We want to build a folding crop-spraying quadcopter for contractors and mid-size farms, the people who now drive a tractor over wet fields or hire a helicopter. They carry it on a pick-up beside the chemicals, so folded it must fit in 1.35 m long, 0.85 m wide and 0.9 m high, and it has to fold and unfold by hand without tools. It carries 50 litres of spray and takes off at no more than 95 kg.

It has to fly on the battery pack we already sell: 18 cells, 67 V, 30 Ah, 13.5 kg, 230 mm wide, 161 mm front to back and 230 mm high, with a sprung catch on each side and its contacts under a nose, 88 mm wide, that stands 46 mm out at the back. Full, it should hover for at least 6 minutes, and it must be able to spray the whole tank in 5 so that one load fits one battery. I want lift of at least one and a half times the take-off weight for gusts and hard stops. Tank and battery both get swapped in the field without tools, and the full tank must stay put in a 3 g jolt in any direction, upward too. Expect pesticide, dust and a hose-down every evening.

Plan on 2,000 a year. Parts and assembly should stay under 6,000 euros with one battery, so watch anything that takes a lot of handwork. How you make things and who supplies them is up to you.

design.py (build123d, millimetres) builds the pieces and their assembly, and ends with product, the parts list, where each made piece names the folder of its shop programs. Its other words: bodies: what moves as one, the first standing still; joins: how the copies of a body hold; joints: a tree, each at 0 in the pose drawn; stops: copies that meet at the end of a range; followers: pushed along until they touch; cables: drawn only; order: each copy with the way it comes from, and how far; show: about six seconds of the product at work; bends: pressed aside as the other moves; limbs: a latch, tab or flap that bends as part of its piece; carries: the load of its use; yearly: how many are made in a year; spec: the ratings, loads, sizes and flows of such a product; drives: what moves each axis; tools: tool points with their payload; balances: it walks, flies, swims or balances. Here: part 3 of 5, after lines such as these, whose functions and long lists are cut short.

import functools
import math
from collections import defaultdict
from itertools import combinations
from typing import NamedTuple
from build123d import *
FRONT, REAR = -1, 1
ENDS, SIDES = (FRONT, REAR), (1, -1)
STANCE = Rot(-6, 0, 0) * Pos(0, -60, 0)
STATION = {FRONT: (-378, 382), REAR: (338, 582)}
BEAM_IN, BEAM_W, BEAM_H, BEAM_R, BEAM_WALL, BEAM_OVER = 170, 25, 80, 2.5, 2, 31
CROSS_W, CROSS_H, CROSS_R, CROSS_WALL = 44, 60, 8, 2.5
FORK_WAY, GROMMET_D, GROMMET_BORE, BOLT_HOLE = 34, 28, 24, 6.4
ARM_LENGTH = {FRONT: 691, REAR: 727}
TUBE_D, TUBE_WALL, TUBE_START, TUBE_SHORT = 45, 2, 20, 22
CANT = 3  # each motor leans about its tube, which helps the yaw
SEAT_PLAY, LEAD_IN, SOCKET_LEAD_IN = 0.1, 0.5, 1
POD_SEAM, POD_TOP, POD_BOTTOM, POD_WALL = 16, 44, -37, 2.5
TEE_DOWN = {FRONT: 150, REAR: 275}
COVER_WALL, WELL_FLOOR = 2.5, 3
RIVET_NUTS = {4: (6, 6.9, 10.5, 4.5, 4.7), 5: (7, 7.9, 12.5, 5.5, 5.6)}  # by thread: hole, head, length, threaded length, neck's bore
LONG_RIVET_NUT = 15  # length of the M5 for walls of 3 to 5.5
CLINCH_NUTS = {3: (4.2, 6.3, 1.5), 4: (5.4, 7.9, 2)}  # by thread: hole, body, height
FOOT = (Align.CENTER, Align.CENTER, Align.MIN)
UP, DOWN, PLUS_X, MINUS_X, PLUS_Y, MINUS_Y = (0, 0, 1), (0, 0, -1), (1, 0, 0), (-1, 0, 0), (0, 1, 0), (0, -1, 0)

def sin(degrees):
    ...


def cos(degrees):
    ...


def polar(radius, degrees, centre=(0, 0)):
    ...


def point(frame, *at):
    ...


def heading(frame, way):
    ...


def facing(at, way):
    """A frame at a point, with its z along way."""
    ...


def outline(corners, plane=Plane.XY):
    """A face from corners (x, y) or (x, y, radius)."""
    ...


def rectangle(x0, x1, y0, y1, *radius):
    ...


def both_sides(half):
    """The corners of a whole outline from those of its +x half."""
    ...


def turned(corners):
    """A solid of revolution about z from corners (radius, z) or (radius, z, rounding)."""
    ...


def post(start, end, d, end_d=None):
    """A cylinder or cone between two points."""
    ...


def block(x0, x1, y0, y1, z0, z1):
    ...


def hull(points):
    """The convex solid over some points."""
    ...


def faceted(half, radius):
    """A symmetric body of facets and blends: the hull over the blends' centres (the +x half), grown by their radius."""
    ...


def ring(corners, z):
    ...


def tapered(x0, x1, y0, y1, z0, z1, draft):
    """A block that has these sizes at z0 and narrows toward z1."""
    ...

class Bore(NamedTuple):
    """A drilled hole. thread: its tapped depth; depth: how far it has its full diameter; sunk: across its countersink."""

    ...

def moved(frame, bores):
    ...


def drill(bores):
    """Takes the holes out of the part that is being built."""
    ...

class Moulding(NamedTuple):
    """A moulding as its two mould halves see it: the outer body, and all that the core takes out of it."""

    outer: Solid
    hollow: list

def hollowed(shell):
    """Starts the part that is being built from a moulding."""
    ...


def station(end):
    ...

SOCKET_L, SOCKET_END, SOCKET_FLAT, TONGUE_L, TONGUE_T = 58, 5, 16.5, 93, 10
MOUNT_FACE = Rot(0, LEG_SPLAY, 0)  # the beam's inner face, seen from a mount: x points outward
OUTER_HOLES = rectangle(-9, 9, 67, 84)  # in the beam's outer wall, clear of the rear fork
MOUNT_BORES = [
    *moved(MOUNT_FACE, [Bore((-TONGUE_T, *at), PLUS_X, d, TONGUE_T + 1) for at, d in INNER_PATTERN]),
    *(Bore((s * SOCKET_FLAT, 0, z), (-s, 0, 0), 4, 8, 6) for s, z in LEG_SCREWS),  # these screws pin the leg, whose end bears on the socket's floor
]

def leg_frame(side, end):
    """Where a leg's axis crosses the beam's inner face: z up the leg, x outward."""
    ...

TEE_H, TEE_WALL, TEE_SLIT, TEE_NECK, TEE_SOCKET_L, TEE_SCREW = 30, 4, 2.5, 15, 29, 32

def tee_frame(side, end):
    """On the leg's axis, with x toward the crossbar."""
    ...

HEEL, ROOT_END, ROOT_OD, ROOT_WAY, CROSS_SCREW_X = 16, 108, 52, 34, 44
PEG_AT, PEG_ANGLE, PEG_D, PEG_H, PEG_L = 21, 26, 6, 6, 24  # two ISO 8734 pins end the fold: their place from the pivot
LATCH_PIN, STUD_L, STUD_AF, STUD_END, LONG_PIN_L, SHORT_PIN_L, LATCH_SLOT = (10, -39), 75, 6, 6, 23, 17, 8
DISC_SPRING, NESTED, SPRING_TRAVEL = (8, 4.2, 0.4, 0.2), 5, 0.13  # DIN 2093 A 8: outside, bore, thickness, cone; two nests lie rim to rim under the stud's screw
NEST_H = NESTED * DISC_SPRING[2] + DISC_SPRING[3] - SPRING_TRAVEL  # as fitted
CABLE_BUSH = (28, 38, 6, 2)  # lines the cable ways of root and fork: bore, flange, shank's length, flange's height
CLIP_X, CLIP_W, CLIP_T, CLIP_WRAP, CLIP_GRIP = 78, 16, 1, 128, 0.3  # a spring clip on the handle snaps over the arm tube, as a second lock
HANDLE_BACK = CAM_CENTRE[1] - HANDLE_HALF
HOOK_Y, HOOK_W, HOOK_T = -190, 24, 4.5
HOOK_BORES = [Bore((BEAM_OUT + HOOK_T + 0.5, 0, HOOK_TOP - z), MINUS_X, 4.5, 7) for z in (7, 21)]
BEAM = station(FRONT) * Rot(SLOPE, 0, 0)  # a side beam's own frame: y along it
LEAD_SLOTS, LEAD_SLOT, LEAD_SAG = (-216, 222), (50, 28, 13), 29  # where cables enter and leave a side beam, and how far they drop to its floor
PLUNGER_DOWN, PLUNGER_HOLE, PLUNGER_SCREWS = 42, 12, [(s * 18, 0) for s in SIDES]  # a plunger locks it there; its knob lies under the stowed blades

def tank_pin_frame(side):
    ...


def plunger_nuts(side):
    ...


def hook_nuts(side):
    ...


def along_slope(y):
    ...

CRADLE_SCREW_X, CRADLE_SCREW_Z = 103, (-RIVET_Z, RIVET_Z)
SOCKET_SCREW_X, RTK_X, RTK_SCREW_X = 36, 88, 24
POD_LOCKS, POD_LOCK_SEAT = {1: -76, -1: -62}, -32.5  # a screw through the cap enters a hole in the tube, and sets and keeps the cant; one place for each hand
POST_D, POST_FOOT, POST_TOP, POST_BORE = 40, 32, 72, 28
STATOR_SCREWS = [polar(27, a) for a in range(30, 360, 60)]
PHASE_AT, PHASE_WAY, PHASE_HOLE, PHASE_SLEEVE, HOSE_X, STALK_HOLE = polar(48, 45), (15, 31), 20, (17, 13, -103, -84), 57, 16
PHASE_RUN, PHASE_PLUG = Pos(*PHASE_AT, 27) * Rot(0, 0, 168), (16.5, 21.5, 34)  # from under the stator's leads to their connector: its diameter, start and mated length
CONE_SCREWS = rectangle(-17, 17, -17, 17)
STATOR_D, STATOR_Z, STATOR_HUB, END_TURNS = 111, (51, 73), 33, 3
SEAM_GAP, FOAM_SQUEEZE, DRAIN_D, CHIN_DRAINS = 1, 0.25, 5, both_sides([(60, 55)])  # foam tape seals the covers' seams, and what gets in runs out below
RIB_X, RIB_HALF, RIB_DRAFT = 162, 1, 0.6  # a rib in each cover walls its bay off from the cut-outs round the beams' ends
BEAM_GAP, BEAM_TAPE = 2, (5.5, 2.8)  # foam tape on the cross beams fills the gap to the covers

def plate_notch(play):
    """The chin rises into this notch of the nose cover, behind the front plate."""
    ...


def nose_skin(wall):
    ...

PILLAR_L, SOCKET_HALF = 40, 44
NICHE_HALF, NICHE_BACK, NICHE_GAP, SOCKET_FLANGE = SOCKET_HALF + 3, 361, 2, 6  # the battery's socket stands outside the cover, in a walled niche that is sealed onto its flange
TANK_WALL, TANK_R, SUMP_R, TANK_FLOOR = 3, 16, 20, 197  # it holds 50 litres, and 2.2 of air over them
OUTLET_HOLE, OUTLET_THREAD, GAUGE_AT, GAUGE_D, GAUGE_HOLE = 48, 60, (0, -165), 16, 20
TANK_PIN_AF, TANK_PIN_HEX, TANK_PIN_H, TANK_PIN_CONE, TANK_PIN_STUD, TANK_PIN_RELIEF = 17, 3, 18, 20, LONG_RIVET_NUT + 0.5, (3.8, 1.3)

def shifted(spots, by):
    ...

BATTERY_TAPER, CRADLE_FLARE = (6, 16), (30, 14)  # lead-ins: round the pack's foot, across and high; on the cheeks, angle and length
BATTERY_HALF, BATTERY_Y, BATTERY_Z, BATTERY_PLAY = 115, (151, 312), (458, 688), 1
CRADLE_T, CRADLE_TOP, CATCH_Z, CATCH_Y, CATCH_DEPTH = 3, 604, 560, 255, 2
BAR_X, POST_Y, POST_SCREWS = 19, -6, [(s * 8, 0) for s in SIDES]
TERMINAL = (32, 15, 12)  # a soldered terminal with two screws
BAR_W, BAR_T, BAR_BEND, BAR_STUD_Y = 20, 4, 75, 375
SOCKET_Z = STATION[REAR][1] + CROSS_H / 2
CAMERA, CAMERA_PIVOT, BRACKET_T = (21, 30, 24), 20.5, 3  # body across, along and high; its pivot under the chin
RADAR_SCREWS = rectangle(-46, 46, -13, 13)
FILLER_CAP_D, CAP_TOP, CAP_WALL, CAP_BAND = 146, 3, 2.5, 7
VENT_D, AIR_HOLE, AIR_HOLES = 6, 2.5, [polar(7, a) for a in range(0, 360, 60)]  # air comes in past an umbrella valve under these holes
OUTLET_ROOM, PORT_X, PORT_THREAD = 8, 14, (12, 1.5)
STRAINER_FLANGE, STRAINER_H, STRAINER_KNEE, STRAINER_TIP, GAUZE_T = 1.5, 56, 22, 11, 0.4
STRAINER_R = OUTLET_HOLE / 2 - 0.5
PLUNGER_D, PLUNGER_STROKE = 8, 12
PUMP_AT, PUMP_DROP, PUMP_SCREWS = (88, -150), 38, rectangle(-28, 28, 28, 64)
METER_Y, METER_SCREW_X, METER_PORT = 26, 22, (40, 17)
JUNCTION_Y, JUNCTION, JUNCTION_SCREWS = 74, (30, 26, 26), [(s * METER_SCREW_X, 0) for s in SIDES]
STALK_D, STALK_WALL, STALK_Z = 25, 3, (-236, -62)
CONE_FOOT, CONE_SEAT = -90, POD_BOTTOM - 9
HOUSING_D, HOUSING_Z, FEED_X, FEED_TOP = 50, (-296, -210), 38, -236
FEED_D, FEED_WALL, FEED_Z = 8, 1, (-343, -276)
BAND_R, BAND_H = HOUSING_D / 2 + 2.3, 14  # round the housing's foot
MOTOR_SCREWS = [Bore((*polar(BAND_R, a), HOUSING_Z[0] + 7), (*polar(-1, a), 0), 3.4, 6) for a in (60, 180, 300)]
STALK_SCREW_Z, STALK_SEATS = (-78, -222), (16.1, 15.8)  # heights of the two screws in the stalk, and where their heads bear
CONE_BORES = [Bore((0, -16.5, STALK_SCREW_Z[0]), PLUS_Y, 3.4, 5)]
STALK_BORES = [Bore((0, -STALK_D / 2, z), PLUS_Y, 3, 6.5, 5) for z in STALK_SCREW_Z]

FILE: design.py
HOUSING_BORES = [
    Bore((0, -26, STALK_SCREW_Z[1]), PLUS_Y, 6, 8.5),
    Bore((0, -17, STALK_SCREW_Z[1]), PLUS_Y, 3.4, 5.5),
    Bore((FEED_X, 0, FEED_TOP), DOWN, 10, 14, 11, 1),
    Bore((FEED_X, 0, HOUSING_Z[0]), UP, FEED_D + 0.1, FEED_Z[1] - HOUSING_Z[0]),
    Bore((FEED_X - 10.5, -3, -264), PLUS_Y, 5, 7),  # window in the web
    *MOTOR_SCREWS,
]
DISC_D, DISC_Z, SPINDLE_D = 76, -366, 6
JET_Z, JET_TILT, JET_D, JET_L, JET_FEED, JET_CHAMFER, JET_BORE = FEED_Z[0], 45, 13, 34, 16, 1, 5  # it aims under the motor, at the disc's face between hub and vanes
JET = Pos(FEED_X, 0, JET_Z) * Rot(0, -90 - JET_TILT, 0)  # its z runs out through the mouth
JET_BORES = [  # the pipe is bonded in as far as the jet's axis, 5 to 13 deep
    Bore((0, 0, JET_L - JET_FEED), DOWN, JET_BORE, JET_L - JET_FEED + 1),
    *moved(JET.inverse(), [Bore((FEED_X, 0, JET_Z + 15), DOWN, FEED_D + 0.1, 15)]),
]


@functools.cache
def cone_moulding():
    r, top, seat = STALK_D / 2, POD_BOTTOM, STALK_Z[1]
    outer = turned([(0, top), (33.5, top), (33.2, top - 5, 3), (r + 4, seat - 2, 6), (r + 3, CONE_FOOT, 1), (r + 0.35, CONE_FOOT), (r + 0.05, seat), (0, seat)])
    outer = outer.cut(*(post((x, y, CONE_SEAT), (x, y, top - 30), 6, 6.8) for x, y in CONE_SCREWS))
    room = turned([(0, top + 1), (31, top + 1), (30.7, top - 4), (r + 1.5, seat + 2.5), (8, seat + 2.5), (7.9, seat - 1), (0, seat - 1)])
    room = room.cut(*(post((x, y, top), (x, y, top - 25), 9.4, 10.6) for x, y in CONE_SCREWS))
    return Moulding(outer, [room, *(post((x, y, top + 1), (x, y, CONE_SEAT - 1), 3.6, 3.3) for x, y in CONE_SCREWS)])


def make_stalk_cone():
    with BuildPart() as cone:
        hollowed(cone_moulding())
        drill(CONE_BORES)
    return cone.part


def make_stalk():
    with BuildPart() as stalk:
        with BuildSketch(Plane.XY.offset(STALK_Z[0])):
            Circle(STALK_D / 2)
            Circle(STALK_D / 2 - STALK_WALL, mode=Mode.SUBTRACT)
        extrude(amount=STALK_Z[1] - STALK_Z[0])
        drill(STALK_BORES)
    return stalk.part


@functools.cache
def housing_moulding():
    """A cup over the atomizer's driver, with a socket for the stalk and a side tube for the liquid."""
    (foot, top), r, stalk, seat = HOUSING_Z, HOUSING_D / 2, STALK_D / 2, STALK_Z[0]
    with BuildPart() as outer:
        add(turned([(0, foot), (BAND_R + 0.1, foot), (BAND_R - 0.1, foot + BAND_H), (r + 0.2, foot + BAND_H + 1), (r - 1, top, 5), (stalk + 0.35, top), (stalk + 0.05, seat), (0, seat)]))
        add(post((FEED_X, 0, foot), (FEED_X, 0, FEED_TOP), 16, 14.6))
        add(tapered(r - 3, FEED_X - 4, -2, 2, foot, FEED_TOP - 4, 0.6))
    room = turned([(0, foot - 1), (r - 2.1, foot - 1), (r - 3.5, top - 2.5, 2), (stalk + 3.4, top - 2.5, 1), (stalk + 3, seat - 2.5, 1), (8, seat - 2.5), (7.9, seat + 1), (0, seat + 1)])
    return Moulding(outer.part, [room, post((FEED_X, 0, foot - 1), (FEED_X, 0, FEED_TOP + 1), 7.9, 6.6)])


def make_atomizer_housing():
    with BuildPart() as housing:
        hollowed(housing_moulding())
        drill(HOUSING_BORES)
    return housing.part


def make_feed_pipe():
    with BuildPart() as pipe:
        Cylinder(FEED_D / 2, FEED_Z[1] - FEED_Z[0], align=FOOT)
        Cylinder(FEED_D / 2 - FEED_WALL, FEED_Z[1] - FEED_Z[0], align=FOOT, mode=Mode.SUBTRACT)
    return pipe.part


def make_jet():
    with BuildPart() as jet:
        with Locations((0, 0, -JET_FEED)):
            Cylinder(JET_D / 2, JET_L, align=FOOT)
        chamfer(jet.edges().filter_by(GeomType.CIRCLE), JET_CHAMFER)
        drill(JET_BORES)
    return jet.part


def spindle_section(play):
    """A round with one flat."""
    with BuildSketch() as section:
        Circle(SPINDLE_D / 2 + play)
        with Locations((SPINDLE_D - 0.5 + play, 0)):
            Rectangle(SPINDLE_D, SPINDLE_D, mode=Mode.SUBTRACT)
    return section.face()


@functools.cache
def disc_moulding():
    """A flat disc with radial vanes that tear the liquid into drops"""
    r = DISC_D / 2
    with BuildPart() as disc:
        add(turned([(1.7, -2), (r, -2), (r - 0.1, 0), (6.2, 0), (6, 7), (1.7, 7)]))
        with PolarLocations(0, 24):
            add(tapered(27, r - 0.6, -0.7, 0.7, 0, 2.8, 2))
        extrude(spindle_section(0.01), 8, taper=-0.6, mode=Mode.SUBTRACT)
    return disc.part


def make_disc():
    with BuildPart() as disc:
        add(disc_moulding())
    return disc.part


# ---------------------------------------------------------------- standard parts

SCREW_KINDS = {  # standard, and head diameter and height by thread
    "Cap screw": ("ISO4762", {3: (5.5, 3), 4: (7, 4), 5: (8.5, 5), 6: (10, 6)}),
    "Button screw": ("ISO7380", {3: (5.7, 1.65), 4: (7.6, 2.2), 5: (9.5, 2.75), 6: (10.5, 3.3), 8: (14, 4.4)}),
}


def screw_size(name):
    """Kind, thread and length from a name such as Cap screw M4x12."""
    kind, size = name.rsplit(" ", 1)
    return kind, *map(float, size.lstrip("M").split("x"))


def screw(name):
    kind, d, length = screw_size(name)
    across, high = SCREW_KINDS[kind][1][d]
    r, tip = across / 2, (0.12 * d, 0.38 * d)
    crown = [(r, 0.9 * high), (0.9 * r, high)] if kind == "Cap screw" else [(r, 0.15 * high), (0.8 * r, 0.7 * high, r), (0.4 * r, high)]
    with BuildPart() as part:
        add(turned([(0, -length), (tip[1], -length), (d / 2, tip[0] - length), (d / 2, 0), (r, 0), *crown, (0, high)]))
        with BuildSketch(Plane.XY.offset(high)):
            RegularPolygon(0.3 * d if kind != "Cap screw" else 0.4 * d, 6, major_radius=False)
        extrude(amount=-0.55 * high, mode=Mode.SUBTRACT)
    return part.part


def hexagon(flats, z0, z1):
    return Solid.extrude(outline([polar(flats / 2 / cos(30), a) for a in range(0, 360, 60)], Plane.XY.offset(z0)), (0, 0, z1 - z0))


def nut(d, flats, high, collar=0):
    with BuildPart() as part:
        add(hexagon(flats, 0, high))
        if collar:
            add(post((0, 0, high), (0, 0, high + collar), flats - 0.4, flats - 1.4))
        add(post((0, 0, 0), (0, 0, high + collar), d), mode=Mode.SUBTRACT)
    return part.part


def bush(od, bore, z0, z1):
    with BuildPart() as part:
        with BuildSketch(Plane.XY.offset(z0)):
            Circle(od / 2)
            Circle(bore / 2, mode=Mode.SUBTRACT)
        extrude(amount=z1 - z0)
    return part.part


def revolved(corners):
    with BuildPart() as part:
        add(turned(corners))
    return part.part


def slab(w, h, z0, z1, r, at=(0, 0)):
    """An upright block with round corners."""
    return Solid.extrude(outline(shifted(rectangle(-w / 2, w / 2, -h / 2, h / 2), at) if not r else [(*c, r) for c in shifted(rectangle(-w / 2, w / 2, -h / 2, h / 2), at)], Plane.XY.offset(z0)), (0, 0, z1 - z0))


def thread(male, d, pitch, start, end):
    return {"male": male, "d": d, "pitch": pitch, "from": list(start), "to": list(end)}


LIP_T = 2


def grommet(hole, bore, panel, push_in=False):
    """One that is pushed in has a conical barb in place of its second lip."""
    r, rim, end = hole / 2, hole / 2 + (2.5 if hole > 12 else 2), -panel - LIP_T
    behind = [(rim - 1, -panel), (r - 0.5, end)] if push_in else [(rim, -panel), (rim, end, 1)]
    return revolved([(bore / 2, LIP_T), (rim, LIP_T, 1), (rim, 0), (r, 0), (r, -panel), *behind, (bore / 2, end)])


def split_seal(hole, panel, leads, push_in=False):
    """A closed grommet that is pierced for each lead (d, x, y) and slit from lead to lead, so that it goes round them after their plugs have passed the hole."""
    bearing = lambda x, y: math.degrees(math.atan2(y, x)) % 360
    spots = sorted((lead[1:] for lead in leads), key=lambda at: bearing(*at))
    with BuildPart() as seal:
        add(grommet(hole, hole - 4, panel, push_in))
        with BuildSketch(Plane.XY.offset(-panel / 2)):
            Circle(hole / 2 - 2)
            for d, x, y in leads:
                with Locations((x, y)):
                    Circle(d / 2, mode=Mode.SUBTRACT)
        extrude(amount=0.6, both=True)
        for a, b in zip([polar(hole, bearing(*spots[0])), *spots], spots):
            add(Pos(*a) * Rot(0, 0, bearing(b[0] - a[0], b[1] - a[1])) * block(0, math.dist(a, b), -0.05, 0.05, -10, 10), mode=Mode.SUBTRACT)
    return seal.part


def arm_seal(lanes):
    """Its origin is in the middle of the wall."""
    _, y, z = LANES["power"]
    leads = [(CORE_D, y + s * CORE_PITCH / 2, z) for s in SIDES] + [LANES[lane] for lane in lanes if lane != "power"]
    with BuildPart() as seal:
        add(Pos(0, 0, BEAM_WALL / 2) * split_seal(GROMMET_D, BEAM_WALL, leads))
    return seal.part


def window_frame(end, x, face):
    """In the middle of a cross beam's wall; those on the right are turned over, so that they mirror those on the left."""
    return station(end) * Location(Plane((x, face * (CROSS_W - CROSS_WALL) / 2, 0), (x, 0, 0), (0, -x, 0)))


def window_seal(end, x):
    """Closes a cross beam's window toward a bay; it is pierced where each lead passes."""
    local, leads = (STANCE * window_frame(end, x, end)).inverse(), []
    for lead in CABLES:
        for (_, a, along), (_, b, onward) in zip(lead["through"], lead["through"][1:]):
            a, b = point(local, *a), point(local, *b)
            if a.Z * b.Z < 0:
                run = Edge.make_line(a, b) if along == onward else Edge.make_tangent_arc(a, heading(local, along), b)
                at = min((run @ (k / 400) for k in range(401)), key=lambda p: abs(p.Z))
                leads += [(lead["d"], round(at.X, 1), round(at.Y, 1))] * (at.length < GROMMET_D / 2)
    with BuildPart() as seal:
        add(Pos(0, 0, CROSS_WALL / 2) * split_seal(GROMMET_D, CROSS_WALL, leads))
    return seal.part


BROW_END = 117
NOSE_TAPE, TAIL_TAPE = rectangle(BROW_END, 192, -50, 80), rectangle(-250, 250, 395, 550)  # how far the rims run unbroken
NOSE_RIB_TAPE, TAIL_RIB_TAPE = (0, 99), (STATION[REAR][0] + CROSS_W / 2 + BEAM_TAPE[1], 550)  # and the ribs, as far as the cross beams' tape


def seam_tape(facets, radius, keep, sides, along):
    """Foam tape on the rim of a lower cover and on its ribs, as it is before it is squeezed; its origin is in the middle of the seam's gap."""
    seam, room = Plane.XY.offset(-SEAM_GAP), faceted(facets, radius - COVER_WALL)
    with BuildPart() as tape:
        with BuildSketch():
            add(Pos(0, 0, SEAM_GAP) * (faceted(facets, radius).cut(room) & outline(keep, seam)).faces()[0])
            for s in sides:
                rib = rectangle(s * RIB_X - COVER_WALL / 2, s * RIB_X + COVER_WALL / 2, *along)
                add(Pos(0, 0, SEAM_GAP) * (faceted(facets, radius - 1) & outline(rib, seam)).faces()[0])
        extrude(amount=SEAM_GAP / 2 + FOAM_SQUEEZE, both=True)
    return tape.part


def beam_tape(end):
    """Foam tape along a cross beam, above and below, and round its side toward the bay under each rib; in the beam's frame."""
    (wide, thick), x = BEAM_TAPE, RIB_X + BEAM_TAPE[0] / 2
    strips = {FRONT: [(-4, 2), (9, 15)], REAR: [(-21, -17), (-14.5, -8.5)]}[end]  # across the beam: the upper one, the lower one
    with BuildPart() as tape:
        for side, (y0, y1) in zip(SIDES, strips):
            add(block(-x, x, y0, y1, 0, side * CROSS_H))
            add([block(s * (x - wide), s * x, (y0 + y1) / 2, end * CROSS_W, 0, side * CROSS_H) for s in SIDES])
        skin = outline(rectangle(-CROSS_W / 2 - thick, CROSS_W / 2 + thick, -CROSS_H / 2 - thick, CROSS_H / 2 + thick, CROSS_R + thick), Plane.YZ)
        extrude(skin, x, both=True, mode=Mode.INTERSECT)
        if end == REAR:  # it climbs the socket's flange, and meets the niche's tape
            top, flange = CROSS_H / 2 + SOCKET_FLANGE, NICHE_HALF + 5
            add(block(1 - flange, flange - 1, -CROSS_W, 0, 0, CROSS_H), mode=Mode.SUBTRACT)
            add([block(s * (flange - 1), s * (flange + 2.4), strips[0][0], -13, CROSS_H / 2 - CROSS_R, top + thick) for s in SIDES])
            add(block(-flange, flange, -CROSS_W, 0, CROSS_H / 2, top), mode=Mode.SUBTRACT)
        extrude(outline(rectangle(-CROSS_W / 2, CROSS_W / 2, -CROSS_H / 2, CROSS_H / 2, CROSS_R), Plane.YZ), x, both=True, mode=Mode.SUBTRACT)
    return tape.part


def brow_tape():
    """Foam tape inside the nose cover's notch, which the chin's lip presses on."""
    with BuildPart() as tape:
        add([plate_notch(BEAM_TAPE[1]), block(-BROW_END, BROW_END, -50, 0, -5, 1.5)])
        add(block(-BROW_END, BROW_END, -50, -8, -SEAM_GAP - FOAM_SQUEEZE, 50), mode=Mode.INTERSECT)
        add(plate_notch(-FOAM_SQUEEZE), mode=Mode.SUBTRACT)
        add(nose_skin(COVER_WALL - FOAM_SQUEEZE), mode=Mode.INTERSECT)
    return tape.part


def niche_seal():
    """Foam tape on the socket's flange, under the three walls of the niche."""
    y, (x0, x1), (y0, y1) = STATION[REAR][0], (NICHE_HALF - 1.5, NICHE_HALF + 4), (NICHE_BACK - 1.5, NICHE_BACK + 4)
    with BuildPart() as tape:
        extrude(outline(both_sides([(x0, y0 - y), (x0, -20), (x1, -20), (x1, y1 - y, 3)])), NICHE_GAP + 0.8)
    return tape.part


def spring_nest():
    """Five nested disc springs, squeezed as in the shut latch, with the rim on z = 0; as one body"""
    outside, bore, cone = *DISC_SPRING[:2], DISC_SPRING[3] - SPRING_TRAVEL
    return revolved([(outside / 2, 0), (outside / 2, NEST_H - cone), (bore / 2, NEST_H), (bore / 2, cone)])


def cable_bush():
    """Both its mouths are round; a slit lets it go over leads that are threaded already."""
    (bore, flange, long, high), r = CABLE_BUSH, (ROOT_WAY - SEAT_PLAY) / 2
    with BuildPart() as liner:
        add(turned([(bore / 2, -long, 2.5), (r, -long), (r, 0), (flange / 2, 0), (flange / 2, high, 1), (bore / 2, high, 3.5)]))
        add(block(0, flange, -0.1, 0.1, -long, high), mode=Mode.SUBTRACT)
    return liner.part


def latch_clip():
    """Its base lies on the handle's back; its jaws are drawn a little into the tube. In the handle's frame."""
    centre, r, leg = -LATCH_PIN[1], TUBE_D / 2 - CLIP_GRIP, SHORT_PIN_L / 2 + 0.1

    def jaw(grown):
        waist = math.degrees(math.asin((leg + grown) / (r + grown)))
        on_tube = lambda angle, radius: Vector(0, centre - radius * cos(angle), radius * sin(angle))
        start, tip = on_tube(waist, r + grown), on_tube(CLIP_WRAP, r + grown)
        heel, flare = Vector(0, HANDLE_BACK - grown, leg + grown), tip + Vector(0, 5, 3.5)
        return [Edge.make_line((0, heel.Y, 0), heel), Edge.make_line(heel, start), Edge.make_three_point_arc(start, on_tube(80, r + grown), tip), Edge.make_line(tip, flare)]

    inner, outer = jaw(0), jaw(CLIP_T)
    half = Face(Wire([*inner, *outer, Edge.make_line(inner[0] @ 0, outer[0] @ 0), Edge.make_line(inner[-1] @ 1, outer[-1] @ 1)]))
    with BuildPart() as clip:
        extrude(Pos(CLIP_X, 0, 0) * half, CLIP_W / 2, both=True)
        mirror(about=Plane.XY)
        add(post((CLIP_X, HANDLE_BACK - 2, 0), (CLIP_X, HANDLE_BACK + 1, 0), 3.4), mode=Mode.SUBTRACT)
    return clip.part


def gauze():
    """A conical sleeve that is pushed over the strainer's slots; its meshes aren't drawn"""
    inside = [(STRAINER_R - 0.4, STRAINER_KNEE - 4), (STRAINER_R - 0.5, STRAINER_KNEE), (STRAINER_TIP, STRAINER_H), (STRAINER_TIP - 3, STRAINER_H)]
    outside = [(STRAINER_TIP - 3, STRAINER_H + GAUZE_T), (STRAINER_TIP + 0.3, STRAINER_H + GAUZE_T), *((r + GAUZE_T, z) for r, z in inside[1::-1])]
    return revolved(inside + outside)


def edging(w, h, r, panel):
    """A length of U-section strip round a slot."""
    with BuildPart() as strip:
        for grown, z0, z1 in ((3, 0, 1), (0, -panel, 0), (3, -panel - 1, -panel)):
            add(slab(w + 2 * grown, h + 2 * grown, z0, z1, r + grown))
        add(slab(w - 2, h - 2, -panel - 1, 1, r - 1), mode=Mode.SUBTRACT)
    return strip.part


INNER_RING_D, LARGE_WASHER_T, PILLAR_THREAD = 20.4, 1.6, 12


def pillar():
    with BuildPart() as part:
        add(hexagon(7, 0, PILLAR_L))
        add([post((0, 0, z), (0, 0, z + PILLAR_THREAD), 4) for z in (0, PILLAR_L - PILLAR_THREAD)], mode=Mode.SUBTRACT)
    return part.part


def rivet_nut(d, length=0):
    """Its thin neck folds behind the wall when it is set; drawn unfolded"""
    hole, head, usual, threaded, neck = RIVET_NUTS[d]
    length = length or usual
    r, shoulder = hole / 2, threaded - length
    return revolved([(d / 2, -length), (r - 0.4, -length), (r, 0.4 - length), (r, r - head / 2), (head / 2, 0), (neck / 2, 0), (neck / 2, shoulder), (d / 2, shoulder)])


def clinch_nut(d):
    shank, body, high = CLINCH_NUTS[d]
    return revolved([(d / 2, -0.9), (shank / 2, -0.9), (shank / 2, 0), (body / 2, 0), (body / 2, high), (d / 2, high)])


def stop_pin():
    r = PEG_D / 2
    return revolved([(0, PEG_H - PEG_L), (r - 0.3, PEG_H - PEG_L), (r, PEG_H - PEG_L + 1.2), (r, PEG_H - 0.5), (r - 0.5, PEG_H), (0, PEG_H)])


# ---------------------------------------------------------------- bought units of the arms

ESC_X, ESC_Z, ESC_HALF, ESC_R, ESC_LENS, ESC_FEED = (-213, -105), (17, 55), 28, 4, 10, -158
TIE_X, TIE_W, TIE_T, TIE_TAIL = (-122, -184), 4.8, 1.3, 22
ANTENNA_X, ANTENNA_D, ANTENNA_L, KNUCKLE_DROP = -306, 8, 184, 12


def arm_tube(end):
    """Sold cut and drilled; in the arm's upright frame."""
    length = ARM_LENGTH[end]
    with BuildPart() as tube:
        with BuildSketch(Plane.YZ.offset(TUBE_START)):
            Circle(TUBE_D / 2)
            Circle(TUBE_D / 2 - TUBE_WALL, mode=Mode.SUBTRACT)
        extrude(amount=length - TUBE_SHORT - TUBE_START)
        add(post((CROSS_SCREW_X, 0, -30), (CROSS_SCREW_X, 0, 30), 5.2), mode=Mode.SUBTRACT)
        for hand, x in POD_LOCKS.items():  # for the pod's locking screw, which has the cant of its hand
            add(Rot(hand * CANT, 0, 0) * post((length + x, 0, 0), (length + x, 0, -30), 5.05), mode=Mode.SUBTRACT)
        add(slab(56, 26, 0, 30, 10, (length + ESC_FEED, 0)), mode=Mode.SUBTRACT)  # the speed controller's leads come in here
        if end == REAR:
            add(post((length + ANTENNA_X, 0, 0), (length + ANTENNA_X, 0, -30), ANTENNA_D), mode=Mode.SUBTRACT)
    return tube.part


def stator():
    """24 wound teeth on a carrier that is screwed to the base"""
    (low, high), r = STATOR_Z, STATOR_D / 2
    with BuildPart() as part:
        add(bush(2 * STATOR_HUB, POST_D + 0.1, POD_TOP, high))
        with PolarLocations(0, 24):
            add(Solid.extrude(outline(rectangle(-4, 4, low - END_TURNS, high + END_TURNS, 2), Plane.YZ.offset(STATOR_HUB - 1)), (r - STATOR_HUB - 1, 0, 0)))
        add(bush(STATOR_D, STATOR_D - 5, low, high))
        add([post((x, y, POD_TOP), (x, y, POD_TOP + 12), 4) for x, y in STATOR_SCREWS], mode=Mode.SUBTRACT)
    return part.part


def phase_sleeve():
    """Slit, so that it goes over the leads."""
    (od, bore, start, end), (y, z) = PHASE_SLEEVE, PHASE_WAY
    with BuildPart() as tube:
        add(post((start, y, z), (end, y, z), od + 0.06))
        add([post((start, y, z), (end, y, z), bore), block(start, end, y - 0.1, y + 0.1, 0, z)], mode=Mode.SUBTRACT)
    return tube.part


def phase_key(play):
    """A round nose with one flat."""
    d, start, long = PHASE_PLUG
    return post((start + 4, 0, 0), (start + long / 2, 0, 0), d - 2 + 2 * play) & block(0, 100, -d, d, -d, d / 2 - 2 + play)


def phase_socket():
    d, start, long = PHASE_PLUG
    with BuildPart() as socket:
        add(post((start, 0, 0), (start + long / 2, 0, 0), d))
        add(phase_key(0.05), mode=Mode.SUBTRACT)
    return socket.part


def phase_plug():
    d, start, long = PHASE_PLUG
    with BuildPart() as plug:
        add([phase_key(0), post((start + long / 2, 0, 0), (start + long, 0, 0), d)])
    return plug.part


def esc_section(x, grown=0):
    return outline(rectangle(-ESC_HALF - grown, ESC_HALF + grown, ESC_Z[0] - grown, ESC_Z[1] + grown, ESC_R + grown), Plane.YZ.offset(x))


def speed_controller():
    with BuildPart() as esc:
        extrude(esc_section(ESC_X[0]), ESC_X[1] - ESC_X[0], dir=PLUS_X)
        for y in range(-18, 19, 6):  # cooling fins
            add(block(ESC_X[0] + 8, ESC_X[1] - 8, y - 1.8, y + 1.8, ESC_Z[1] - 7, ESC_Z[1]), mode=Mode.SUBTRACT)
        for s in SIDES:
            for z in (29, 37, 45):
                add(block(ESC_X[0] + 8, ESC_X[1] - 8, s * ESC_HALF, s * (ESC_HALF - 2), z - 2, z + 2), mode=Mode.SUBTRACT)
        add(post((-300, 0, 0), (0, 0, 0), TUBE_D), mode=Mode.SUBTRACT)
    return esc.part


def status_lens():
    with BuildPart() as lens:
        extrude(outline(rectangle(6 - ESC_HALF, ESC_HALF - 6, ESC_Z[0] + 8, ESC_Z[1] - 3, 7), Plane.YZ.offset(ESC_X[0])), ESC_LENS, dir=MINUS_X)
        fillet(lens.faces().sort_by(Axis.X)[0].edges(), 5)
    return lens.part


def cable_tie():
    """Round the speed controller and the tube, with its tail left on."""
    y, z = ESC_HALF - ESC_R, ESC_Z[0] + ESC_R
    lean = math.degrees(math.acos((TUBE_D / 2 - ESC_R) / math.hypot(y, z)) - math.atan2(z, y))

    def loop(grown):
        w, r, corner = ESC_HALF + grown, TUBE_D / 2 + grown, ESC_R + grown
        half = [(r * (1 - sin(lean)) / cos(lean), -r, r), (w, (w * cos(lean) - r) / sin(lean), corner), (w, ESC_Z[1] + grown, corner)]
        return outline(both_sides(half), Plane.YZ)

    with BuildPart() as tie:
        extrude(loop(TIE_T), TIE_W / 2, both=True)
        add(block(-4, 4, -4, 4, -TUBE_D / 2 - 5.6, 1 - TUBE_D / 2))
        add(block(-TIE_W / 2, TIE_W / 2, -TIE_T / 2, TIE_T / 2, -TUBE_D / 2 - TIE_TAIL, -TUBE_D / 2))
        extrude(loop(0), TIE_W, both=True, mode=Mode.SUBTRACT)
    return tie.part


def antenna_base():
    """Its origin is the knuckle; the stub is bonded into the arm tube."""
    with BuildPart() as base:
        add(turned([(0, -4), (6, -4, 1), (6, KNUCKLE_DROP), (ANTENNA_D / 2 - 0.05, KNUCKLE_DROP), (ANTENNA_D / 2 - 0.05, KNUCKLE_DROP + 3), (0, KNUCKLE_DROP + 3)]))
        add(block(-7, 7, -2.1, 2.1, -5, 4.2), mode=Mode.SUBTRACT)
        add(post((0, -7, 0), (0, 7, 0), 3.05), mode=Mode.SUBTRACT)
    return base.part


def antenna_whip():
    r, tip = ANTENNA_D / 2, KNUCKLE_DROP - ANTENNA_L
    with BuildPart() as whip:
        add(turned([(0, tip), (r - 0.5, tip, 3), (r, -7), (0, -7)]))
        extrude(outline([(-3.4, -8), (3.4, -8), (3.4, 3.4, 3.4), (-3.4, 3.4, 3.4)], Plane.XZ), 2.1, both=True)
        add(post((0, -5.5, 0), (0, 5.5, 0), 3))
    return whip.part


MOTOR_FLANGE, MOTOR_D, MOTOR_END, SPINDLE_IN, SPIGOT_R = 4, 34, -356, 18, 22.6
MOTOR_THREADS = [[tuple(point(bore.seat(-depth))) for depth in (BAND_R - SPIGOT_R, 12)] for bore in MOTOR_SCREWS]


def atomizer_motor():
    top = HOUSING_Z[0]
    with BuildPart() as motor:
        add(turned([(0, MOTOR_END), (MOTOR_D / 2, MOTOR_END, 3), (MOTOR_D / 2, top - MOTOR_FLANGE), (HOUSING_D / 2, top - MOTOR_FLANGE, 1), (HOUSING_D / 2, top), (SPIGOT_R, top), (SPIGOT_R, top + 12, 1), (16, top + 12), (16, top + 40, 2), (6, top + 40), (6, top + 52, 1), (0, top + 52)]))  # the lead is plugged in on top
        add(post((0, 0, MOTOR_END), (0, 0, MOTOR_END + SPINDLE_IN), SPINDLE_D + 0.06), mode=Mode.SUBTRACT)
        add([post(*ends, 3) for ends in MOTOR_THREADS], mode=Mode.SUBTRACT)
    return motor.part


def atomizer_spindle():
    with BuildPart() as spindle:
        add(post((0, 0, DISC_Z + 8), (0, 0, MOTOR_END + SPINDLE_IN), SPINDLE_D))
        extrude(Pos(0, 0, DISC_Z) * spindle_section(0), 8)
        add(post((0, 0, DISC_Z), (0, 0, DISC_Z + 8), 3), mode=Mode.SUBTRACT)
    return spindle.part


FITTING_H, FITTING_THREAD, HOSE_D, SUCTION_D = 30, 9, 10, 12


def drip_stop():
    """A check valve with a push-in port. The tank stands 0.04 bar over the disc and would drain through a stopped pump without it. Its bleed screw lets the air out of hose and pump."""
    r = HOSE_D / 2
    with BuildPart() as valve:
        add(turned([(0, -FITTING_THREAD), (5, -FITTING_THREAD), (5, 0), (r + 3, 0), (r + 3, FITTING_H - 3), (r + 1, FITTING_H - 3), (r + 1, FITTING_H - 1.5), (r + 3, FITTING_H - 1.5), (r + 3, FITTING_H), (0, FITTING_H)]))
        add(hexagon(17, 0, 5))
        add([post((0, 0, 10), (0, -9.5, 10), 6), post((0, -9.5, 10), (0, -12, 10), 7)])  # a short bleed screw, which passes the cup as the valve is screwed in
        add(turned([(0, -FITTING_THREAD), (3.25, -FITTING_THREAD), (3.25, FITTING_H - 17), (r + 0.05, FITTING_H - 17), (r + 0.05, FITTING_H), (0, FITTING_H)]), mode=Mode.SUBTRACT)
    return valve.part


# ---------------------------------------------------------------- bought electrics

EAR_T = 2


def module(size, screws, d=3):
    """A sealed box with a mounting ear at each screw."""
    w, h, high = size
    with BuildPart() as box:
        add(slab(w, h, 0, high, 4))
        fillet(box.faces().sort_by(Axis.Z)[-1].edges(), 2)
        for y in {y for _, y in screws}:
            add(slab(2 * abs(screws[0][0]) + 2.6 * d, 2.6 * d, 0, EAR_T, d, (0, y)))
        add([post((x, y, 0), (x, y, EAR_T), d + 0.4) for x, y in screws], mode=Mode.SUBTRACT)
    return box.part


RTK, RTK_SCREWS = (38, 34, 14), [(s * RTK_SCREW_X, 0) for s in SIDES]
POWER_PLUG = (22, 12, 16, 30)  # across, thick, the socket's length, both mated
SIGNAL_PITCH, SIGNAL_T, SIGNAL_SOCKET_H, SIGNAL_H = 3, 7.4, 9.9, 17.6  # Micro-Fit 3.0, two rows


def signal_key(count, play, z):
    w, t = (count / 2 * SIGNAL_PITCH + 0.4) / 2 + play, SIGNAL_T / 2 - 1 + play
    return outline([(-w, -t), (w, -t), (w, t - 1), (w - 1, t), (-w, t)], Plane.XY.offset(z))


def signal_socket(count):
    with BuildPart() as socket:
        add(slab(count / 2 * SIGNAL_PITCH + 3.65, SIGNAL_T, 0, SIGNAL_SOCKET_H, 0))
        add(block(-0.7, 0.7, SIGNAL_T / 2, SIGNAL_T / 2 + 1.4, SIGNAL_SOCKET_H - 3, SIGNAL_SOCKET_H - 1))  # for the plug's latch
        extrude(signal_key(count, 0.05, 2.5), SIGNAL_SOCKET_H, mode=Mode.SUBTRACT)
    return socket.part


def signal_plug(count):
    back = SIGNAL_T / 2 + 1.5
    with BuildPart() as plug:
        extrude(signal_key(count, 0, 2.5), SIGNAL_SOCKET_H - 2.5)
        add(slab(count / 2 * SIGNAL_PITCH + 0.85, SIGNAL_T - 0.5, SIGNAL_SOCKET_H, SIGNAL_H, 0.5))
        add([block(-1.7, 1.7, 0, back, SIGNAL_SOCKET_H + 2, SIGNAL_SOCKET_H + 3.2), block(-1.7, 1.7, back, back + 1, SIGNAL_SOCKET_H - 4, SIGNAL_H - 1)])  # latch
    return plug.part


def power_key(inside, y):
    w, t = POWER_PLUG[0] / 2 - inside, POWER_PLUG[1]
    return outline([(-w, inside), (w - 3, inside), (w, inside + 3), (w, t - inside - 3), (w - 3, t - inside), (-w, t - inside)], Plane.XZ.offset(-y))


def power_socket():
    """Lies on the board, or ends a lead, and opens toward -y."""
    half = POWER_PLUG[2] / 2
    with BuildPart() as socket:
        add(block(-POWER_PLUG[0] / 2, POWER_PLUG[0] / 2, -half, half, 0, POWER_PLUG[1]))
        extrude(power_key(1.15, -half), 2 * half - 4, dir=PLUS_Y, mode=Mode.SUBTRACT)
    return socket.part


def power_plug():
    half = POWER_PLUG[2] / 2
    with BuildPart() as plug:
        extrude(power_key(1.2, -half), 2 * half - 4, dir=PLUS_Y)
        extrude(power_key(0.3, -half), POWER_PLUG[3] - 2 * half, dir=MINUS_Y)
    return plug.part


def terminal():
    with BuildPart() as part:
        add(slab(*TERMINAL[:2], 0, TERMINAL[2], 1))
        add([post((*at, 2), (*at, TERMINAL[2]), 6) for at in POST_SCREWS], mode=Mode.SUBTRACT)
    return part.part


BOOT_WALL = 1.2  # soft boots are bedded in sealant over the bare ends of the coated bus bars


def terminal_boot():
    """Over a terminal and its screws, down to the board; its skirts run on beside the bar."""
    (w, deep, high), t = TERMINAL, BOOT_WALL
    x, back, front, top = w / 2, deep / 2 + 1, -deep / 2 - 3.5, high + BAR_T + 4
    with BuildPart() as boot:
        extrude(outline(rectangle(-x - t, x + t, front - t, back + t, t)), top + t)
        add([block(-x, x, front, back, 0, top), block(-x, x, front - t, front, 0, high + BAR_T + 0.3)], mode=Mode.SUBTRACT)
    return boot.part


def stud_boot():
    x, front, back, top, t = BAR_W / 2, -8.6, 10, BAR_T + 5, BOOT_WALL
    with BuildPart() as boot:
        extrude(outline(rectangle(-x - t, x + t, front - t, back + t, t)), top + t)
        add([block(-x, x, front, back, 0, top), block(-x, x, back, back + t, 0, BAR_T)], mode=Mode.SUBTRACT)
    return boot.part


SOCKET_H, BLADE_X, BLADE_H, BATTERY_NOSE, BAR_THREAD = 28, 14, 18, (358, 672), 11
SOCKET_FLOAT, INSERT_BODY, INSERT_FOOT, GUIDE_PIN = 1.5, (50, 24), (56, 30, 3), (21, 5, 24)  # the contacts float this far each way; a guide pin's place, diameter and height
BAR_STUDS = [(s * BAR_X, BAR_STUD_Y - STATION[REAR][0]) for s in SIDES]


def battery_socket():
    """Its flange floors the niche; its poles and its data lead come out behind that, under the cover."""
    (w, h, t), back, play = INSERT_FOOT, BAR_STUDS[0][1] + 9, 2 * SOCKET_FLOAT
    lip = SOCKET_FLANGE + t + 0.2
    with BuildPart() as socket:
        add(slab(2 * NICHE_HALF + 10, back + 21, 0, SOCKET_FLANGE, 3, (0, (back - 21) / 2)))
        add(slab(2 * BAR_X + 22, 18, -8, 0, 3, (0, BAR_STUDS[0][1])))
        add(slab(w + play + 4, h + play + 4, 0, lip + 3, 6))
        add([slab(w + play, h + play, SOCKET_FLANGE, lip, 4), slab(*(size + play for size in INSERT_BODY), lip, lip + 3, 4)], mode=Mode.SUBTRACT)
        for s in SIDES:
            add(post((s * SOCKET_SCREW_X, 0, 0), (s * SOCKET_SCREW_X, 0, SOCKET_FLANGE), 4.5), mode=Mode.SUBTRACT)
        add([post((x, y, SOCKET_FLANGE - BAR_THREAD), (x, y, SOCKET_FLANGE), 8) for x, y in BAR_STUDS], mode=Mode.SUBTRACT)
    return socket.part

def floating_contacts():
    """The contacts, which copper braids join to the socket's poles; two pins lead them into the pack and take them along with it."""
    (w, h, t), (x, d, high) = INSERT_FOOT, GUIDE_PIN
    with BuildPart() as contacts:
        add([slab(w, h, SOCKET_FLANGE, SOCKET_FLANGE + t, 4), slab(*INSERT_BODY, SOCKET_FLANGE, SOCKET_H, 4)])
        add(slab(8, 12, SOCKET_H, SOCKET_H + 8, 2))  # data contacts
        for s in SIDES:
            add(tapered(s * BLADE_X - 2, s * BLADE_X + 2, -10, 10, SOCKET_H, SOCKET_H + BLADE_H, 1))
            add(Pos(s * x, 0, SOCKET_H) * turned([(0, 0), (d / 2, 0), (d / 2, high - 5), (0.5, high), (0, high)]))
    return contacts.part


def battery():
    """A cased pack with its handle, switch and management board; it drops onto the socket's blades, and a sprung catch on each side holds it until the handle is pulled."""
    (front, back), (low, top), half, y = BATTERY_Y, BATTERY_Z, BATTERY_HALF, STATION[REAR][0]
    middle, mouth = (front + back) / 2, SOCKET_Z + SOCKET_H + 0.5
    with BuildPart() as pack:
        extrude(outline(both_sides([(half, low, 4), (half, top - 34, 8), (half - 30, top, 8)]), Plane.XZ.offset(-front)), back - front, dir=PLUS_Y)
        fillet([edge for face in pack.faces().filter_by(Plane.XZ) for edge in face.edges()], 3)
        lean, rise = BATTERY_TAPER
        foot = ring(rectangle(lean - half, half - lean, front + lean, back - lean), low)
        add(hull(foot + [c for z in (low + rise * 7 / 6, top + 1) for c in ring(rectangle(-half - lean / 6, half + lean / 6, front - lean / 6, back + lean / 6), z)]), mode=Mode.INTERSECT)
        add(slab(2 * SOCKET_HALF, BATTERY_NOSE[0] - back + 10, mouth, BATTERY_NOSE[1], 5, (0, (BATTERY_NOSE[0] + back - 10) / 2)))
        add(slab(128, 76, top - 34, top, 12, (0, middle)), mode=Mode.SUBTRACT)
        add(Solid.extrude(outline(rectangle(middle - 11, middle + 11, top - 12, top, 5), Plane.YZ.offset(-65)), (130, 0, 0)))  # handle
        add(post((0, back - 22, top - 1.5), (0, back - 22, top), 16), mode=Mode.SUBTRACT)  # switch
        add(slab(8.4, 12.4, mouth, mouth + 8, 2, (0, y)), mode=Mode.SUBTRACT)  # data contacts
        for s in SIDES:
            add(block(s * BLADE_X - 2.2, s * BLADE_X + 2.2, y - 10.3, y + 10.3, mouth, mouth + BLADE_H + 1), mode=Mode.SUBTRACT)  # its sprung contacts aren't drawn
            add(post((s * GUIDE_PIN[0], y, mouth), (s * GUIDE_PIN[0], y, mouth + GUIDE_PIN[2] + 1), GUIDE_PIN[1] + SEAT_PLAY), mode=Mode.SUBTRACT)
            add(block(s * CRADLE_SCREW_X - 6, s * CRADLE_SCREW_X + 6, back - 5, back, low, CRADLE_TOP), mode=Mode.SUBTRACT)
            add(block(s * (half - 6), s * half, CATCH_Y - 15, CATCH_Y + 15, CATCH_Z - 70, CATCH_Z + 1), mode=Mode.SUBTRACT)
            out, inside = s * (half + BATTERY_PLAY + CATCH_DEPTH), s * (half - 2.5)
            barb = [(inside, CATCH_Z - 70), (s * half, CATCH_Z - 70), (s * half, CATCH_Z - 16), (out, CATCH_Z - 2), (out, CATCH_Z), (inside, CATCH_Z)]
            extrude(outline(barb, Plane.XZ.offset(-CATCH_Y)), 14, both=True)
            for z in range(low + 30, CATCH_Z + 80, 24):  # cooling ribs
                add(block(s * 10, s * 96, front, front + 2, z, z + 12), mode=Mode.SUBTRACT)
    return pack.part


MAST_D, MAST_H, MAST_STUD = 28, 54, 12


def gnss_antenna():
    return revolved([(0, -MAST_STUD), (6, -MAST_STUD), (6, 0), (MAST_D / 2, 0), (MAST_D / 2, 6), (MAST_D / 2 - 0.5, 6), (MAST_D / 2 - 1, MAST_H, 3), (0, MAST_H)])


CAMERA_TILT, CAMERA_SWING, LAMP, LAMP_STUD, LAMP_AIM = 20, [-50, 40], (36, 18), 10, 54
LAMP_FACE = Pos(0, 13, 1.5) * Rot(-LAMP_AIM, 0, 0) * Pos(0, -LAMP[1] / 2)  # the lamp's housing is a wedge, so that it shines ahead, 15 degrees down


def camera():
    w, long, high = CAMERA
    with BuildPart() as part:
        extrude(outline(rectangle(-long / 2, long / 2, -high / 2, high / 2, 6), Plane.YZ), w / 2 - 0.5, both=True)
        add(post((-w / 2, 0, 0), (w / 2, 0, 0), 8))
        add(post((0, 0, 0), (0, -long / 2 - 3, 0), 8))  # vent
        add(Rot(-90, 0, 0) * turned([(0, 0), (7.5, 0), (7.5, long / 2 + 7), (6, long / 2 + 7), (5.5, long / 2 + 5), (0, long / 2 + 6)]))
        add(post((-w, 0, 0), (w, 0, 0), 4.2), mode=Mode.SUBTRACT)
    return part.part


def lamp():
    w, h = LAMP
    edges = [tuple(point(LAMP_FACE, 0, s * h / 2, 0))[1:] for s in SIDES]
    with BuildPart() as part:
        extrude(outline([(-14, 0), (edges[0][0], 0), edges[0], (*edges[1], 1), (-14, 5, 3)], Plane.YZ), w / 2, both=True)
        add(post((0, 0, -LAMP_STUD), (0, 0, 0), 8))
        add(LAMP_FACE * slab(w - 5, h - 5, -2, 0, 4), mode=Mode.SUBTRACT)
    return part.part


def lamp_lens():
    w, h = LAMP
    with BuildPart() as lens:
        add(slab(w - 5, h - 5, -2, 1, 4))
        fillet(lens.faces().sort_by(Axis.Z)[-1].edges(), 0.9)
    return lens.part


FRONT_RADAR, HEIGHT_RADAR, RADAR_FLANGE, RADAR_THREAD = (200, 56, 38), (68, 46, 121), 3, 11


def front_radar():
    w, deep, high = FRONT_RADAR
    with BuildPart() as radar:
        add(slab(w, deep, 0, high, 10))
        fillet(radar.faces().sort_by(Axis.Z)[-1].edges(), 6)
        for x in range(-72, 73, 12):  # cooling fins at the back
            add(block(x - 3, x + 3, deep / 2 - 4, deep / 2, 6, high - 9), mode=Mode.SUBTRACT)
        add([post((x, y, 0), (x, y, RADAR_THREAD), 4) for x, y in RADAR_SCREWS], mode=Mode.SUBTRACT)
    return radar.part


RADAR_VENT = facing((0, 2 - HEIGHT_RADAR[1] / 2, 36 - HEIGHT_RADAR[2]), MINUS_Y)  # the floor of the breather's recess


def radar_vent():
    with BuildPart() as vent:
        with BuildSketch():
            RegularPolygon(4, 6, major_radius=False)
        extrude(amount=2)
        add(post((0, 0, 2), (0, 0, 3.5), 7.5))
        fillet(vent.faces().sort_by(Axis.Z)[-1].edges(), 1)
    return vent.part


def height_radar():
    w, deep, high = HEIGHT_RADAR
    with BuildPart() as radar:
        add(slab(104, deep, -RADAR_FLANGE, 0, 6))
        add(Solid.make_loft([outline(rectangle(-x, x, -deep / 2, deep / 2, 8), Plane.XY.offset(z)).outer_wire() for x, z in ((41, -RADAR_FLANGE), (w / 2, -32), (w / 2, -high))], ruled=True))
        add(slab(w + 3, deep + 3, -high - 1, 14 - high, 9))  # radome
        fillet(radar.faces().sort_by(Axis.Z)[0].edges(), 4)
        add(RADAR_VENT * post((0, 0, 0), (0, 0, 3), 14), mode=Mode.SUBTRACT)
        add([post((x, y, 0), (x, y, -RADAR_FLANGE), 4.5) for x, y in RADAR_SCREWS], mode=Mode.SUBTRACT)
    return radar.part


# ---------------------------------------------------------------- bought plumbing

PUMP_HEAD, PUMP_MOTOR, PUMP_INLET, PUMP_OUTLET, PUMP_FOOT = (66, -16, 16), (46, 78), -33, (22, 29), 3  # the outlet is at the top, where the air gathers
ELBOW_THREAD, ELBOW_DROP, ELBOW_REACH = 8, 15, 26
METER_L, METER_BOX, GAUGE_L = 72, (32, 36, 15), 285


def pump():
    """Its origin is on the plate's underside, over the middle of the volute."""
    (d, front, back), z = PUMP_HEAD, -PUMP_DROP
    with BuildPart() as part:
        add(Pos(0, 0, z) * Rot(-90, 0, 0) * turned([(0, PUMP_INLET), (9, PUMP_INLET, 1), (9, front - 5), (11, front - 5), (11, front), (d / 2 - 2, front, 5), (d / 2 - 2, back, 2), (PUMP_MOTOR[0] / 2, back), (PUMP_MOTOR[0] / 2, PUMP_MOTOR[1]), (0, PUMP_MOTOR[1])]))
        add(slab(66, 46, -PUMP_FOOT, 0, 5, (0, 46)))
        add([block(s * 9, s * 15, 26, 66, z, 0) for s in SIDES])
        add(post((0, 0, z + PUMP_OUTLET[1]), (0, PUMP_OUTLET[0], z + PUMP_OUTLET[1]), HOSE_D + 6))
        add(post((0, PUMP_MOTOR[1] - 20, z), (0, PUMP_MOTOR[1], z), 6.06), mode=Mode.SUBTRACT)
        add([post((x, y, 0), (x, y, -PUMP_FOOT), 4.5) for x, y in PUMP_SCREWS], mode=Mode.SUBTRACT)
    return part.part


def pump_rotor():
    """The can of the pump's outrunner, along z."""
    r, end = PUMP_MOTOR[0] / 2 - 1, PUMP_MOTOR[1]
    with BuildPart() as rotor:
        add(turned([(0, end - 20), (3, end - 20), (3, end + 1), (r, end + 1), (r, end + 15, 3), (0, end + 15)]))
        add([post((*polar(11, a), end + 13), (*polar(11, a), end + 15), 7) for a in range(0, 360, 72)], mode=Mode.SUBTRACT)
    return rotor.part


def flowmeter():
    x, drop = METER_PORT
    with BuildPart() as meter:
        add(slab(2 * METER_SCREW_X + 12, 14, -PUMP_FOOT, 0, 5))
        add(slab(*METER_BOX[:2], -METER_BOX[2], 0, 4))
        for s in SIDES:
            add(Pos(s * x, 0, -drop) * Rot(-90, 0, 0) * turned([(0, -METER_L / 2), (8, -METER_L / 2, 1), (8, -20), (11, -20, 2), (11, 20, 2), (8, 20), (8, METER_L / 2, 1), (0, METER_L / 2)]))
            add(block(-x, x, s * 8, s * 16, -METER_BOX[2], -7))
            add(post((s * METER_SCREW_X, 0, 0), (s * METER_SCREW_X, 0, -PUMP_FOOT), 4.5), mode=Mode.SUBTRACT)
    return meter.part


def hose_elbow():
    """Swivels on its thread; its push-in port points along +y."""
    with BuildPart() as elbow:
        add(turned([(0, -ELBOW_THREAD), (PORT_THREAD[0] / 2, -ELBOW_THREAD), (PORT_THREAD[0] / 2, 0), (8, 0), (8, ELBOW_DROP + 9, 4), (0, ELBOW_DROP + 9)]))
        add(hexagon(17, 0, 5))
        add(post((0, 0, ELBOW_DROP), (0, ELBOW_REACH, ELBOW_DROP), 15, SUCTION_D + 6))
        add([post((0, 0, -ELBOW_THREAD), (0, 0, ELBOW_DROP + 4.5), 8.4), post((0, 0, ELBOW_DROP), (0, ELBOW_REACH, ELBOW_DROP), 7.5)], mode=Mode.SUBTRACT)
    return elbow.part


def level_gauge():
    """Its stem is a millimetre over its grommet's bore, and a bead snaps behind it."""
    r, bead = GAUGE_D / 2, TANK_WALL + LIP_T
    return revolved([(0, -16), (9, -16, 2), (9, -6), (13, -6), (13, -LIP_T), (r, -LIP_T), (r, bead), (r + 0.7, bead), (5, bead + 7), (5, GAUGE_L, 3), (0, GAUGE_L)])


def vent_valve():
    """Its umbrella lies inside the cap, under the air holes, and its barb outside."""
    r = VENT_D / 2
    return revolved([(0, -2.5), (4, -2.5, 3), (10.5, -0.6), (10.5, 0), (r, 0), (r, CAP_TOP), (r + 1, CAP_TOP), (r - 1, CAP_TOP + 3), (0, CAP_TOP + 3)])


HARNESS_PLUG, HARNESS_THREAD = (15, 26), 8  # M12 x 1: across, long
HARNESS_SOCKET = facing((0, -JUNCTION[1] / 2, 16), MINUS_Y)


def junction_box():
    with BuildPart() as box:
        add(module(JUNCTION, JUNCTION_SCREWS, 4))
        add(HARNESS_SOCKET * post((0, 0, 0), (0, 0, -HARNESS_THREAD - 1), 12), mode=Mode.SUBTRACT)
    return box.part


def harness_plug():
    r, long = HARNESS_PLUG[0] / 2, HARNESS_PLUG[1]
    return revolved([(0, -HARNESS_THREAD), (6, -HARNESS_THREAD), (6, 0), (r, 0), (r, 10), (r - 1.5, 11), (r - 3, long, 1), (0, long)])


PLUNGER_FLANGE, PLUNGER_BARREL, PLUNGER_KNOB = (48, 20, 5), (16, 30), (25, 14)  # across and high
PLUNGER_ROD, PLUNGER_SHOULDER = 5, 12


def plunger_body():
    """Its spigot sits in the beam's wall. The spring and the notch that keeps the knob drawn aren't drawn"""
    (long, wide, thick), (d, high) = PLUNGER_FLANGE, PLUNGER_BARREL
    with BuildPart() as body:
        add(slab(long, wide, 0, thick, 8))
        add(turned([(0, -BEAM_WALL), ((PLUNGER_HOLE - SEAT_PLAY) / 2, -BEAM_WALL, LEAD_IN), ((PLUNGER_HOLE - SEAT_PLAY) / 2, 0), (d / 2, 0), (d / 2, high), (0, high)]))
        add([post((0, 0, -BEAM_WALL), (0, 0, PLUNGER_SHOULDER + PLUNGER_STROKE), PLUNGER_D + SEAT_PLAY), post((0, 0, 0), (0, 0, high), PLUNGER_ROD + 2 * SEAT_PLAY)], mode=Mode.SUBTRACT)
        add([post((*at, 0), (*at, thick), 4.5) for at in PLUNGER_SCREWS], mode=Mode.SUBTRACT)
    return body.part


def plunger_pin():
    """With its knob. Drawn back, its tip is flush with the spigot."""
    r, rod, tip, seat, (d, high) = PLUNGER_D / 2, PLUNGER_ROD / 2, -BEAM_WALL - PLUNGER_STROKE, PLUNGER_BARREL[1], PLUNGER_KNOB
    knob = [(PLUNGER_BARREL[0] / 2, seat), (PLUNGER_BARREL[0] / 2, seat + high / 3, 3), (d / 2, seat + high / 2, 2), (d / 2, seat + high, 3), (0, seat + high)]
    return revolved([(0, tip), (r - 1, tip), (r, tip + 1), (r, PLUNGER_SHOULDER), (rod, PLUNGER_SHOULDER), (rod, seat), *knob])


# ---------------------------------------------------------------- putting it together

PLACES, BODIES = defaultdict(list), defaultdict(list, frame=[])
JOINS, JOINTS, STOPS, DRIVES, BENDS, LIMBS, FOLLOWERS = [], [], [], [], [], [], []
HERE = Location()
FLIP = Rot(180, 0, 0)


def spot(frame, at=(0, 0, 0)):
    """A point of a frame, as the aircraft stands."""
    return [round(v, 3) for v in point(STANCE * frame, *at)]


def way(frame, along):
    return [round(v, 6) for v in heading(STANCE * frame, along)]


class Bench:
    """One sub-assembly: its copies in the order in which they go in. Moves lead out of a copy's place, in its own frame."""

    def __init__(self, name, body="frame"):
        self.name, self.body, self.steps = name, body, []

    def place(self, piece, frame, body=None):
        PLACES[piece].append(STANCE * frame)
        copy = f"{piece}-{len(PLACES[piece])}"
        BODIES[body or self.body].append(copy)
        return copy

    def step(self, copies, frame, *moves, **words):
        if len(moves) == 1:
            words |= {"from": way(frame, Vector(moves[0]).normalized()), "travel": round(Vector(moves[0]).length, 1)}
        elif moves:
            words["path"] = [way(frame, move) for move in moves]
        self.steps.append({"put": copies, **words})

    def put(self, piece, frame, *moves, body=None, join=None, **words):
        copy = self.place(piece, frame, body)
        self.step([copy], frame, *moves, **words)
        if join:
            JOINS.append([copy, *join])
        return copy

    def several(self, piece, frames, travel, body=None, join=None):
        """Copies that come in along their own z; those that are parallel share a step."""
        rows, copies = {}, []
        for frame in frames:
            copies.append(self.place(piece, frame, body))
            rows.setdefault(tuple(round(v, 4) for v in way(frame, UP)), (frame, []))[1].append(copies[-1])
            if join:
                JOINS.append([copies[-1], *join])
        for frame, row in rows.values():
            self.step(row, frame, (0, 0, travel))
        return copies

    def screws(self, name, seats, body=None, sunk=0):
        return self.several(name, seats, screw_size(name)[2] + 1 + sunk, body)

    def rivet_nuts(self, d, seats, wall):
        self.several(f"Rivet nut M{d}", seats, RIVET_NUTS[d][2] + 1, join=(wall, "crimp"))  # the setting tool folds the shank into a bead behind the wall

    def unit(self, parts, frame, *moves):
        """The parts of a bought unit, each as (piece, frame, body), which go in as one."""
        copies = [self.place(*part) for part in parts]
        self.step(copies, frame, *moves)
        return copies

    def mount(self, other, frame, *moves, **words):
        self.steps.append({"group": other.name, "steps": other.steps})
        self.step([f"@{other.name}"], frame, *moves, **words)


def hinge(name, on, frame, **words):
    """A body of this name turns about the frame's z."""
    JOINTS.append({"name": name, "type": "hinge", "on": on, "moves": name, "at": spot(frame), "axis": way(frame, UP), **words})


def drive(name, on, frame, by, rated, peak, rpm):
    hinge(name, on, frame)
    DRIVES.append({"joint": name, "by": by, "rated": rated, "peak": peak, "speed": 6 * rpm})


def seats(frame, spots, z=0, flip=False):
    """Frames at spots (x, y) or (x, y, turn)."""
    return [frame * Pos(x, y, z) * Rot(180 * flip, 0, sum(turn)) for x, y, *turn in spots]


HAND = {1: "Left", -1: "Right"}
WHICH = {FRONT: "Front", REAR: "Rear"}
FORKS = {}


def hook_frame(side):
    return Pos(0, HOOK_Y, 0) * Rot(0, 0, 90 - side * 90)


def build_beam(side):
    bench = Bench(f"{HAND[side].lower()} beam")
    beam = bench.put(f"{HAND[side]} beam", BEAM)
    for end in ENDS:
        face = leg_frame(side, end) * MOUNT_FACE
        bench.step([nuts := bench.place("Nut plate", face * Pos(BEAM_WALL, 0, 0))], BEAM, (0, end * 190, 0))
        JOINS.append([nuts, beam, "glue"])
        bench.screws("Button screw M4x10", [face * facing((BEAM_W, *at), PLUS_X) for at in OUTER_HOLES])
    bench.several("Beam edging", [BEAM * Location(Plane((side * BEAM_IN, along_slope(y), 0), PLUS_Y, (-side, 0, 0))) for y in LEAD_SLOTS], 5, join=(beam, "snap"))
    bench.rivet_nuts(4, [b.seat() for b in hook_nuts(side) + plunger_nuts(side)], beam)
    bench.several("Long rivet nut M5", [tank_pin_frame(side)], LONG_RIVET_NUT + 1, join=(beam, "crimp"))
    bench.several("Tank pin", [tank_pin_frame(side)], TANK_PIN_STUD + 1)
    hook = hook_frame(side)
    bench.put("Arm hook", hook, (20, 0, 0))
    bench.screws("Button screw M4x16", [hook * b.seat(-0.5) for b in HOOK_BORES])
    return bench


def build_leg(side):
    bench = Bench(f"{HAND[side].lower()} leg")
    tube = bench.put(f"{HAND[side]} leg", HERE)
    for end in ENDS:
        bench.put("Tee", tee_frame(side, end), (0, 0, TEE_DOWN[end] + TEE_H), join=(tube, "clamp"))
        bench.put("Leg mount", leg_frame(side, end), (0, 0, SOCKET_L))
        bench.screws("Button screw M4x10", [leg_frame(side, end) * b.seat() for b in MOUNT_BORES if b.thread])
    return bench
